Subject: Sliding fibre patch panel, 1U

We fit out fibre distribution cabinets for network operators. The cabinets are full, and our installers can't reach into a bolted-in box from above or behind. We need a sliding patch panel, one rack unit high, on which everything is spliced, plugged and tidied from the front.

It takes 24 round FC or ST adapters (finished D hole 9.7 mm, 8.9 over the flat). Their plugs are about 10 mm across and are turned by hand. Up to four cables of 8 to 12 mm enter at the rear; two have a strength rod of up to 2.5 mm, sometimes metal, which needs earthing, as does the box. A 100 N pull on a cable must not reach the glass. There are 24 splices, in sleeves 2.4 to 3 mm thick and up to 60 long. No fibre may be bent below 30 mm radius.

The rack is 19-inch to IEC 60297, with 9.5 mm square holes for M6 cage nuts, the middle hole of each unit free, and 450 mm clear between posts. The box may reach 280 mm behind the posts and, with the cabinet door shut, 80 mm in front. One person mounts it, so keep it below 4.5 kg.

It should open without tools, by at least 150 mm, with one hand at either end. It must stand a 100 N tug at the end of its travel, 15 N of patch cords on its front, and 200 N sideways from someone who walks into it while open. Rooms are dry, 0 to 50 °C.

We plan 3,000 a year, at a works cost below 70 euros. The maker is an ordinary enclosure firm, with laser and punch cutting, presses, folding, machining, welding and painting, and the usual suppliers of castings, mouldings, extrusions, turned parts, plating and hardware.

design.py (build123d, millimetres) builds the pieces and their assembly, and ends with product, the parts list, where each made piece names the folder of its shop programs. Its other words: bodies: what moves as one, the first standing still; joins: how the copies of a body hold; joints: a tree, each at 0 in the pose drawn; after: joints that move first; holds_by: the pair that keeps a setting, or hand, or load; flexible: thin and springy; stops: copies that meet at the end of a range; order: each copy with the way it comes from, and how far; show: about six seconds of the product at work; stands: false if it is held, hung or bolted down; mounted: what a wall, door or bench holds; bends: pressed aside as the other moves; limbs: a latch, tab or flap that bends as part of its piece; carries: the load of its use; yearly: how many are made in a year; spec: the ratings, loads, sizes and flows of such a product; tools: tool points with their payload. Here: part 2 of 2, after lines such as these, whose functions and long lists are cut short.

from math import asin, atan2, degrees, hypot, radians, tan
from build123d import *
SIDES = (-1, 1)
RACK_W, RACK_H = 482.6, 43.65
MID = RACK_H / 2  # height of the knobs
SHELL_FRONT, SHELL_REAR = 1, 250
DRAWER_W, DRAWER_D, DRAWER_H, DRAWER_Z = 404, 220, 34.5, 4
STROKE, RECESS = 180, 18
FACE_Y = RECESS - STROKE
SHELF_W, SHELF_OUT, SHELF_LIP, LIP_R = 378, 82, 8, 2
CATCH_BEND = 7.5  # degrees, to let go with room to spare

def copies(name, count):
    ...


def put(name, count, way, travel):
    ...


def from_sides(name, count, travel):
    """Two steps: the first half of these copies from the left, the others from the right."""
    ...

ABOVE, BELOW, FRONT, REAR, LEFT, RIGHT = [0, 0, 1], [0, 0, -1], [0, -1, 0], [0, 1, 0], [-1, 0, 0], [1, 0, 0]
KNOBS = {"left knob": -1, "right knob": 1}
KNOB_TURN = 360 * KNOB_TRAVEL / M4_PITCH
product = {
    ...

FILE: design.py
    "order": [
        put("Drawer", 1, ABOVE, 40),
        put("Clamp stud", 8, BELOW, 35),
        put("Clinch nut", 4, ABOVE, 10),
        {"put": copies("Clinch nut", 8)[4:], "from": BELOW, "travel": 10},
        put("Adapter face", 1, FRONT, 25),
        {"group": "rear wall", "steps": [put("Rear wall", 1, REAR, 20), put("Earth stud", 1, FRONT, 12)]},
        {"put": ["@rear wall"], "from": REAR, "travel": 20},
        *from_sides("Latch bracket", 2, 10),
        *[{"put": [f"Ferrule-{k}", f"Captive thumb screw-{k}"], "from": FRONT, "travel": 10} for k in (1, 2)],
        *[step for k, s in enumerate(SIDES, 1) for step in (
            {"put": [f"Slide channel-{k}", f"Slide runner-{k}"], "from": [s, 0, 0], "travel": 15},
            {"put": copies("Runner screw", 3 * k)[-3:], "path": [[-20 * s, 0, 0], [0, -10, 0], [0, 0, 40]]})],
        put("Grommet", 4, REAR, 10),
        put("Earth washer", 1, REAR, 12),
        put("Earth nut", 1, REAR, 12),
        put("Clamp bed", 4, ABOVE, 40),
        put("Clamp saddle", 4, ABOVE, 30),
        put("Clamp washer", 8, ABOVE, 25),
        put("Clamp nut", 8, ABOVE, 25),
        put("Half ring", 2, ABOVE, 40),
        put("Ring washer", 2, ABOVE, 40),
        put("Ring screw", 2, ABOVE, 40),
        put("Splice tray", 1, ABOVE, 40),
        {"put": ["Hinge clip-1"], "from": RIGHT, "travel": 4},
        {"put": ["Hinge clip-2"], "from": LEFT, "travel": 4},
        put("Tray washer", 2, ABOVE, 40),
        put("Tray screw", 2, ABOVE, 40),
        {"put": ["Splice tray-2"], "from": ABOVE, "travel": 30},
        put("Tray lid", 1, ABOVE, 25),
        put("Post", 2, ABOVE, 40),
        put("Post screw", 2, ABOVE, 30),
        put("Post washer", 2, BELOW, 10),
        put("Post foot screw", 2, BELOW, 10),
        put("Cord shelf", 1, BELOW, 15),
        put("Shelf screw", 4, BELOW, 10),
        put("Guide", 6, ABOVE, 25),
        {"group": "cover", "steps": [
            put("Cover", 1, ABOVE, 50),
            {"put": ["Earth stud-2"], "from": RIGHT, "travel": 12},
            {"put": ["Earth washer-2"], "from": LEFT, "travel": 12},
            {"put": ["Earth nut-2"], "from": LEFT, "travel": 12},
        ]},
        {"put": ["@cover"], "from": ABOVE, "travel": 50},
        *from_sides("Channel screw", 6, 12),
        put("Stop screw", 2, ABOVE, 10),
        put("Base", 1, BELOW, 15),
        *from_sides("Base screw", 4, 8),
        *from_sides("Ear", 2, 10),
        *from_sides("Ear screw", 8, 8),
    ],

    "show": [
        {"move": {"catch": CATCH_BEND}, "seconds": 0.1},
        {"move": {"lid": 90}, "seconds": 0.7},
        {"move": {"upper tray": 90}, "seconds": 0.7},
        {"move": {"upper tray": 0}, "seconds": 0.6},
        {"move": {"lid": 0}, "seconds": 0.6},
        {"move": {"catch": 0}, "seconds": 0.1},
        {"move": {"drawer": STROKE}, "seconds": 1.1},
        *[{"move": {name: KNOB_TURN}, "seconds": 0.5} for name in KNOBS],
        {"move": dict.fromkeys(KNOBS, 0), "seconds": 0.5},
        {"move": {"drawer": 0}, "seconds": 1.1},
    ],
    "stands": False,
    "mounted": ["Ear-1", "Ear-2"],
    "carries": [{"on": ["Cord shelf-1"], "newtons": 20}],
    "spec": {
        "size": [RACK_W, SHELL_REAR - FACE_Y + SHELF_OUT, RACK_H],
        "grams": 4050,
        "ip": 20,
        "celsius": [-10, 60],
        "mates": [["Ear-1", "rack 19 1U"]],
        "loads": [{"on": "Drawer-1", "newtons": 250, "way": RIGHT, "at": [-DRAWER_W / 2, FACE_Y + RECESS, MID]}],
        # The drawer is served at its stops and stays in the shell; the knobs are undone one after the other
        "swap": {"pull": FRONT, "grip": "Captive thumb screw-1", "release": "left knob", "tools": False, "undo": copies("Captive thumb screw", 2)},
    },
}
